Subject: Pull studs for our BT50 tool holders

Hello,

We make BT50 tool holders for machining centres and want our own coolant-through pull stud to sell with them. We expect 6,000 a year. We have lathes, mills, grinders and presses in house, and regular suppliers for forgings, castings, mouldings, heat treatment, coatings and catalogue parts.

It must follow MAS 403, size P50T-I. From the face that seats on the holder, the 45° gripping cone reaches full width at 35 mm and the head ends at 45 mm, both ±0.1 mm. Head 23 mm and neck 17 mm, each 0 to -0.1 mm. Overall length is 85 mm. There is room for the standard's 38 mm collar, no more. The gripper needs clear space outside the neck from 15 mm above the seat, and bears all round the cone outside 18.5 mm diameter.

The holder's small end is 40 mm across, with a 25 H7 counterbore 10 mm deep, a 1 mm chamfer at its mouth, and an M24 x 3 right-hand thread below. Toolrooms use a 30 mm spanner and 196 to 235 N·m; more swells the taper.

The drawbar pulls with up to 25 kN. The stud itself must take 2.5 times that once without stretching. Expect 200 tool changes a day, with three years between inspections, at spindle speeds up to 8,000 rpm. The changer may present the head 2 mm off centre. The head must run true to the diameter that locates in the counterbore within 0.03 mm.

Emulsion arrives through the drawbar at up to 70 bar and 30 l/min; please lose no more than 5 bar in the stud. The drawbar seals and knocks the taper loose on the head's end face, between 10 and 16 mm diameter. No coolant may creep from the holder back into the spindle taper. Studs may also lie in a store for months and must not arrive rusty.

Regards

## Design

## What the pull and the coolant ask for

The standard fixes the outside of the head and the faces that meet the holder. I choose the steel, the passage, the seal, the collar's details and the transitions between diameters.

- **Pull:** 25 kN in service, 62.5 kN once as proof. At 200 changes a day for three years, the stud sees about 219,000 pulls.
- **Tightening:** with a torque factor of 0.22, 235 N·m / (0.22 × 24 mm) gives about 45 kN of preload, and 196 N·m about 37 kN.
- **Coolant:** 30 l/min at 70 bar, with at most 5 bar lost.
- **Wear:** the gripper, the knock-out and the drawbar's seal all work on the head, so its skin must be hard. The thread must stay tough.

## Choices that the standard leaves open

| Question | Option | Result |
|---|---|---|
| Passage | 4 mm bore | About 40 m/s: ½ρv² of 7.9 bar, times 1.9 for entry, friction and exit, is 15 bar lost: fails |
| | **6 mm bore** | About 18 m/s: ½ρv² of 1.6 bar, times 1.8, is 3 bar lost; 317 MPa in the neck at proof |
| | 8 mm bore | 356 MPa at proof. With the same 2.5 mm centre seat its mouth grows to 10.5 mm and cuts into the drawbar's sealing ring |
| Seal to holder | Washer under the collar | Lies in the clamping path; its thickness and settling shift the cone, which has only ±0.1 mm |
| | Sealant in the thread | Must be renewed perfectly at every refit |
| | **O-ring round the pilot** | Seals in the counterbore and leaves the seat metal to metal |
| Steel | Through-hardened | One hardness for all: a hard thread is brittle, a tough cone dents |
| | **Case-hardened** | Hard head and pilot, tough core and thread |
| Blank | Forging | Every working face still has to be turned and ground |
| | **40 mm bar** | More chips, but no dies for 6,000 a year |

## Neck and head: the narrowest steel

The narrowest section is the neck, 16.95 mm outside and 6 mm inside: π/4 × (16.95² - 6²) = 197 mm². That gives 127 MPa at 25 kN and 317 MPa at proof. I expect a core yield of about 700 MPa, to be confirmed on hardened samples.

The neck keeps its 16.95 mm right down to the 3 mm radius that joins it to the collar. A run-out for the grinding wheel, 16.5 mm across, would miss the neck's lower limit by 0.4 mm, so the wheel is dressed to grind the radius too. The collar is 10 mm thick, so the radius ends 13 mm above the seat, below the gripper's space.

A 2 mm radius joins neck to cone. The straight cone starts at 18.1 mm diameter, just inside the gripper's contact. From 18.5 to 22.95 mm the projected area is 145 mm², so the contact pressure is 173 MPa in service and 431 MPa at proof. This is why the cone gets a hard case.

Above the cone is a 5 mm land, then a 30° lead-in 5 mm long. It brings the end down to 17.2 mm, so the head can enter 2.9 mm off centre. The flat end face runs from the 8.5 mm bore mouth to 17.2 mm and covers the drawbar's sealing ring.

## Collar: a full seat under two flats

The collar is 37 mm across, which leaves 1.5 mm a side to clean up a 40 mm bar. Its edge chamfer and the holder's chamfer leave a seat from 27 to 35.8 mm diameter, 434 mm². At 45 kN that is 104 MPa.

Two opposite flats, 29.95 mm apart, take the spanner. Being opposite, they keep the stud balanced. They stop 2 mm above the seat. If they ran through it, the seat would shrink from 4.4 to 1.5 mm wide at each flat.

## Shank: centre, seal, then pull

The pilot is 24.99 mm in diameter and 8.5 mm long, so it fits the 10 mm counterbore. A 0.4 mm radius under the collar clears the holder's chamfer.

The ring is 20.8 x 2.4 mm, in a groove 21 mm at the root and 3.2 mm wide. The radial gap in a 25 mm bore is 2.0 mm, so the squeeze is (2.4 - 2.0) / 2.4 = 17%. The cord fills 4.5 of 6.4 mm², or 71%, which leaves room to deform. The groove starts 2.6 mm below the seat, clear of the counterbore's chamfer.

Below the pilot, a 20 mm relief lets the threading tool run out. Its straight floor is 3.2 mm long, just over one pitch. The thread has about 20 mm of full crest, and both ends are coned at 40° to the axis. A plain nose, at most 19.5 mm across, finds the holder's thread first.

The relief has 286 mm² of steel. Preload gives 157 MPa. If all 235 N·m passed through it, torsion would add 151 MPa of shear, 305 MPa combined. In truth the collar's friction takes part of the torque.

## Making it so that the head runs true

| Piece | Material | Process | What that asks of the shape |
|---|---|---|---|
| Stud | Case-hardening steel 20MnCr5 | Turned from bar, flats milled, case-hardened, blackened, ground | Open neck, a run-out for the threading tool, radii at the roots, a centre at each end |
| O-ring | NBR rubber | Bought | Standard groove with eased edges |

The head end is turned first, then the flats are milled from the head's side while raw bar remains to hold. The thread end comes last, gripped on the collar's rim, so neither thread nor pilot is ever clamped. The bore is drilled from both ends, about 7 diameters each.

Both bore mouths are 60° cones and serve as centres. After hardening they are ground first. Pilot, seat, neck with its 3 mm radius, cone, land and lead-in are then ground between them, which ties the head to the pilot.

The thread is stopped off during carburizing. The stop-off ends 10.9 mm below the seat, midway along the relief's straight floor. I aim for 56 to 60 HRC on the working faces and 35 to 45 HRC in thread and core. Blackening comes before grinding, so the ground faces end up bright.

## Getting the ring past the thread

1. Wash and demagnetize the stud, clear the bore and oil the steel.
2. Put a thin sleeve over the thread.
3. Slide the greased ring over the sleeve and the first land into its groove. It stretches about 20% on the way and 1% in place.
4. Remove the sleeve, check the ring for twist, and pack.

## Check against the brief

| Target | Verdict |
|---|---|
| Lengths 35, 45 and 85 mm | Met by design; gauged after grinding |
| Head and neck 0 to -0.1 mm | Met by design: head 22.95 mm, neck 16.95 mm right down to the collar's radius |
| Collar within 38 mm | Met for room: 37 mm. Not met for MAS 403, which has 38 mm |
| Gripper space from 15 mm | Met: root radius ends at 13 mm |
| Holder and spanner fit | Met: M24 x 3, 24.99 mm pilot, 29.95 mm flats |
| 25 kN pull | Neck met: 127 MPa. Seat to be tested: at 196 N·m, 37 kN of preload less 25 kN of pull and 3.4 kN of coolant thrust leaves about 9 kN, but high friction in the thread can use that up. Before release, the preload must be measured with thread locker applied and exceed 28.4 kN at 196 N·m |
| 62.5 kN without stretch | To be tested: 317 MPa nominal, but the peaks at the two neck radii need a proof pull |
| 235 N·m | To be tested: 305 MPa nominal in the relief, against a core yield still to be confirmed |
| Three years of changes | To be tested for fatigue and cone wear |
| 8,000 rpm | Met for balance: the flats are opposite |
| Entry 2 mm off centre | Met: 2.9 mm |
| Run-out 0.03 mm | To be tested; grinding aims at 0.02 mm |
| 5 bar loss at 30 l/min | Met by estimate: about 3 bar |
| End face clear from 10 to 16 mm | Met: flat from 8.5 to 17.2 mm |
| No creep at 70 bar | To be tested: 17% squeeze |
| No rust in store | To be tested: the ground faces have only oil |

Trade-offs and open points that remain:

- The collar is 1 mm under the standard's nominal size, which costs some seat area. Either it grows to 38 mm, with no plus tolerance and 1 mm a side left on the bar, or you agree to 37 mm; that question is still to be answered.
- Preload varies with friction, so thread and seat must be clean and the torque kept.
- The ring must be renewed whenever the stud comes out.
- The stud can't be reground, because that would move the cone and thin the case.

design.py (build123d, millimetres) builds the pieces and their assembly, and ends with product, the parts list, where each made piece names the folder of its shop programs. Its other words: bodies: what moves as one, the first standing still; order: each copy with the way it comes from, and how far; stands: false if it is held, hung or bolted down; mounted: what a wall, door or bench holds; part_of: the larger machine; yearly: how many are made in a year; spec: the ratings, loads, sizes and flows of such a product.

FILE: design.py
from math import radians, tan

from build123d import *


# In the stud's own frame the axis is z, the collar's seat is at z = 0 and the head is up.
# Shank: ISO M24 x 3 thread and MAS 403 pilot, for the stud seat of a BT50 holder
shank_length = 40
thread_d = 24
thread_pitch = 3
thread_root_d = 20.2
thread_root_flat = 0.5
thread_angle = 60
thread_cone_angle = 40  # to the axis, at both ends of the thread
nose_end_d = 18.5
nose_d = 19.5
nose_length = 2.3
nose_radius = 1
relief_d = 20
relief_length = 4
relief_radius = 0.8
pilot_d = 25 - 0.01  # the middle of h7, to slide into the holder's 25 H7
pilot_length = 8.5
pilot_chamfer = 0.5
seat_radius = 0.4

# Seal: JIS B 2401 P21 ring in its standard groove
ring_bore = 20.8
ring_cord = 2.4
groove_d = 21
groove_width = 3.2
groove_from_seat = 2.6
groove_radius = 0.4
groove_chamfer = 0.1

# Collar, with flats for a 30 mm spanner
collar_d = 37  # 1 under the 38 of MAS 403
collar_height = 10
seat_chamfer = 0.6
collar_chamfer = 1
across_flats = 29.95
flats_from_seat = 2
flats_radius = 0.5

# Neck and head: MAS 403 P50T-I, for the 45 degree gripper of a BT50 spindle
root_radius = 3  # ground together with the neck
neck_d = 17 - 0.05  # neck and head lie in the middle of 0 to -0.1
grip_angle = 45
grip_radius = 2
grip_from_seat = 35
head_d = 23 - 0.05
head_from_seat = 45
lead_angle = 30
lead_length = 5

# Coolant passage
bore_d = 6  # straight from end to end
mouth_d = 8.5
mouth_angle = 60  # the mouths are the centres for tailstock and grinder

# Sizes that follow from these
vee_depth = (thread_d - thread_root_d) / 2 + 0.1
vee_width = thread_root_flat + 2 * vee_depth * tan(radians(thread_angle / 2))
thread_cone = tan(radians(thread_cone_angle))
nose_z = nose_length - shank_length
crest_from_z = nose_z + (thread_d - nose_d) / 2 / thread_cone
relief_z = -pilot_length - relief_length
crest_to_z = relief_z - (thread_d - relief_d) / 2 / thread_cone
groove_z = -groove_from_seat - groove_width / 2
grip_foot_z = grip_from_seat - (head_d - neck_d) / 2 / tan(radians(grip_angle))
lead_z = head_from_seat - lead_length
tip_d = head_d - 2 * lead_length * tan(radians(lead_angle))
axis_height = collar_d / 2


def corners(sketch, *places):
    """The corners of a half section at the given (diameter, z)."""
    return [sketch.vertices().sort_by_distance((d / 2, z))[0] for d, z in places]


def make_stud():
    with BuildPart() as stud:
        # Turned body
        with BuildSketch(Plane.XZ) as section:
            outline = [
                (0, -shank_length), (nose_end_d, -shank_length), (nose_d, nose_z),
                (thread_d, crest_from_z), (thread_d, crest_to_z),
                (relief_d, relief_z), (relief_d, -pilot_length),
                (pilot_d, -pilot_length), (pilot_d, 0),
                (collar_d, 0), (collar_d, collar_height),
                (neck_d, collar_height), (neck_d, grip_foot_z),
                (head_d, grip_from_seat), (head_d, lead_z),
                (tip_d, head_from_seat), (0, head_from_seat),
            ]
            Polygon(*[(d / 2, z) for d, z in outline], align=None)
            fillet(corners(section, (nose_end_d, -shank_length)), nose_radius)
            fillet(corners(section, (relief_d, -pilot_length)), relief_radius)
            fillet(corners(section, (pilot_d, 0)), seat_radius)
            fillet(corners(section, (neck_d, collar_height)), root_radius)
            fillet(corners(section, (neck_d, grip_foot_z)), grip_radius)
            chamfer(corners(section, (pilot_d, -pilot_length)), pilot_chamfer)
            chamfer(corners(section, (collar_d, 0)), seat_chamfer)
            chamfer(corners(section, (collar_d, collar_height)), collar_chamfer)

            # Seal groove
            walls = (groove_z - groove_width / 2, groove_z + groove_width / 2)
            with Locations((pilot_d / 2, groove_z)):
                Rectangle(pilot_d - groove_d, groove_width, mode=Mode.SUBTRACT)
            fillet(corners(section, *[(groove_d, z) for z in walls]), groove_radius)
            chamfer(corners(section, *[(pilot_d, z) for z in walls]), groove_chamfer)
        revolve(axis=Axis.Z)

        # Coolant bore, chamfered at both mouths
        with Locations(Plane.XY.offset(head_from_seat), Plane.XY.offset(-shank_length).reverse()):
            CounterSinkHole(bore_d / 2, mouth_d / 2, counter_sink_angle=mouth_angle)

        # Spanner flats
        with BuildSketch(Plane.XZ):
            with Locations((across_flats / 2, flats_from_seat)):
                RectangleRounded(collar_height, collar_height, flats_radius, align=Align.MIN)
            mirror(about=Plane.YZ)  # the far flat
        extrude(amount=collar_d / 2, both=True, mode=Mode.SUBTRACT)

        # Right-hand thread: one turn of the vee, repeated at each pitch
        with BuildPart(mode=Mode.PRIVATE) as turn:
            with BuildLine():
                Helix(thread_pitch, thread_pitch, thread_root_d / 2, center=(0, 0, -shank_length))
            with BuildSketch(Plane.XZ):
                with Locations((thread_root_d / 2 + vee_depth / 2, -shank_length)):
                    Trapezoid(vee_width, vee_depth, 90 - thread_angle / 2, rotation=90)
            sweep(is_frenet=True)
        for k in range(int((shank_length + relief_z) / thread_pitch) + 1):
            add(turn.part.moved(Pos(0, 0, k * thread_pitch)), mode=Mode.SUBTRACT)
    return stud.part


def make_o_ring():
    # Drawn as fitted, stretched 1% onto the groove's root
    with BuildPart() as ring:
        Torus((groove_d + ring_cord) / 2, ring_cord / 2)
    return ring.part


if __name__ == "__main__":
    lying = Location((0, 0, axis_height), (0, 90, 0))
    assembly = Compound(children=[
        lying * make_stud(),  # Stud-1
        lying * Pos(0, 0, groove_z) * make_o_ring(),  # O-ring-1
    ])

product = {
    "name": "BT50 45 degree coolant-through pull stud",
    "yearly": 6000,
    "part_of": "BT50 tool holder",
    "pieces": {
        # One finish is named, but pilot, seat, neck and the head's flanks are ground bright
        "Stud": {"folder": "stud", "material": "case-hardening steel 20MnCr5", "finish": "blackened steel",
                 "threads": [{"male": True, "d": thread_d, "pitch": thread_pitch, "from": [0, 0, nose_z], "to": [0, 0, relief_z]}]},
        "O-ring": {"bought": f"ORING {ring_bore}x{ring_cord}", "material": "rubber NBR", "finish": "black rubber"},
    },
    "bodies": {"stud": ["Stud-1", "O-ring-1"]},
    "order": [
        {"put": ["Stud-1"]},
        {"put": ["O-ring-1"], "from": [-1, 0, 0], "travel": shank_length},  # stretched over a sleeve on the thread
    ],
    "stands": False,
    "mounted": ["Stud-1"],  # screwed into the holder with 196 to 235 N m and thread locker
    "spec": {
        "size": [shank_length + head_from_seat, collar_d, collar_d],
        "grams": 253,
        "mates": [["Stud-1", "BT50 pull stud"], ["Stud-1", "M24"]],
        # The gripper pulls all round the cone, not at one point on the axis
        "loads": [{"on": "Stud-1", "newtons": 25000, "way": [1, 0, 0], "at": [grip_from_seat, 0, axis_height]},
                  {"in": "Stud-1", "bar": 70}],
        # The coolant is an emulsion of oil in water
        "flows": [{"of": "water", "bar": 70, "in": [head_from_seat - 1, 0, axis_height], "out": [1 - shank_length, 0, axis_height], "bore": bore_d}],
    },
}
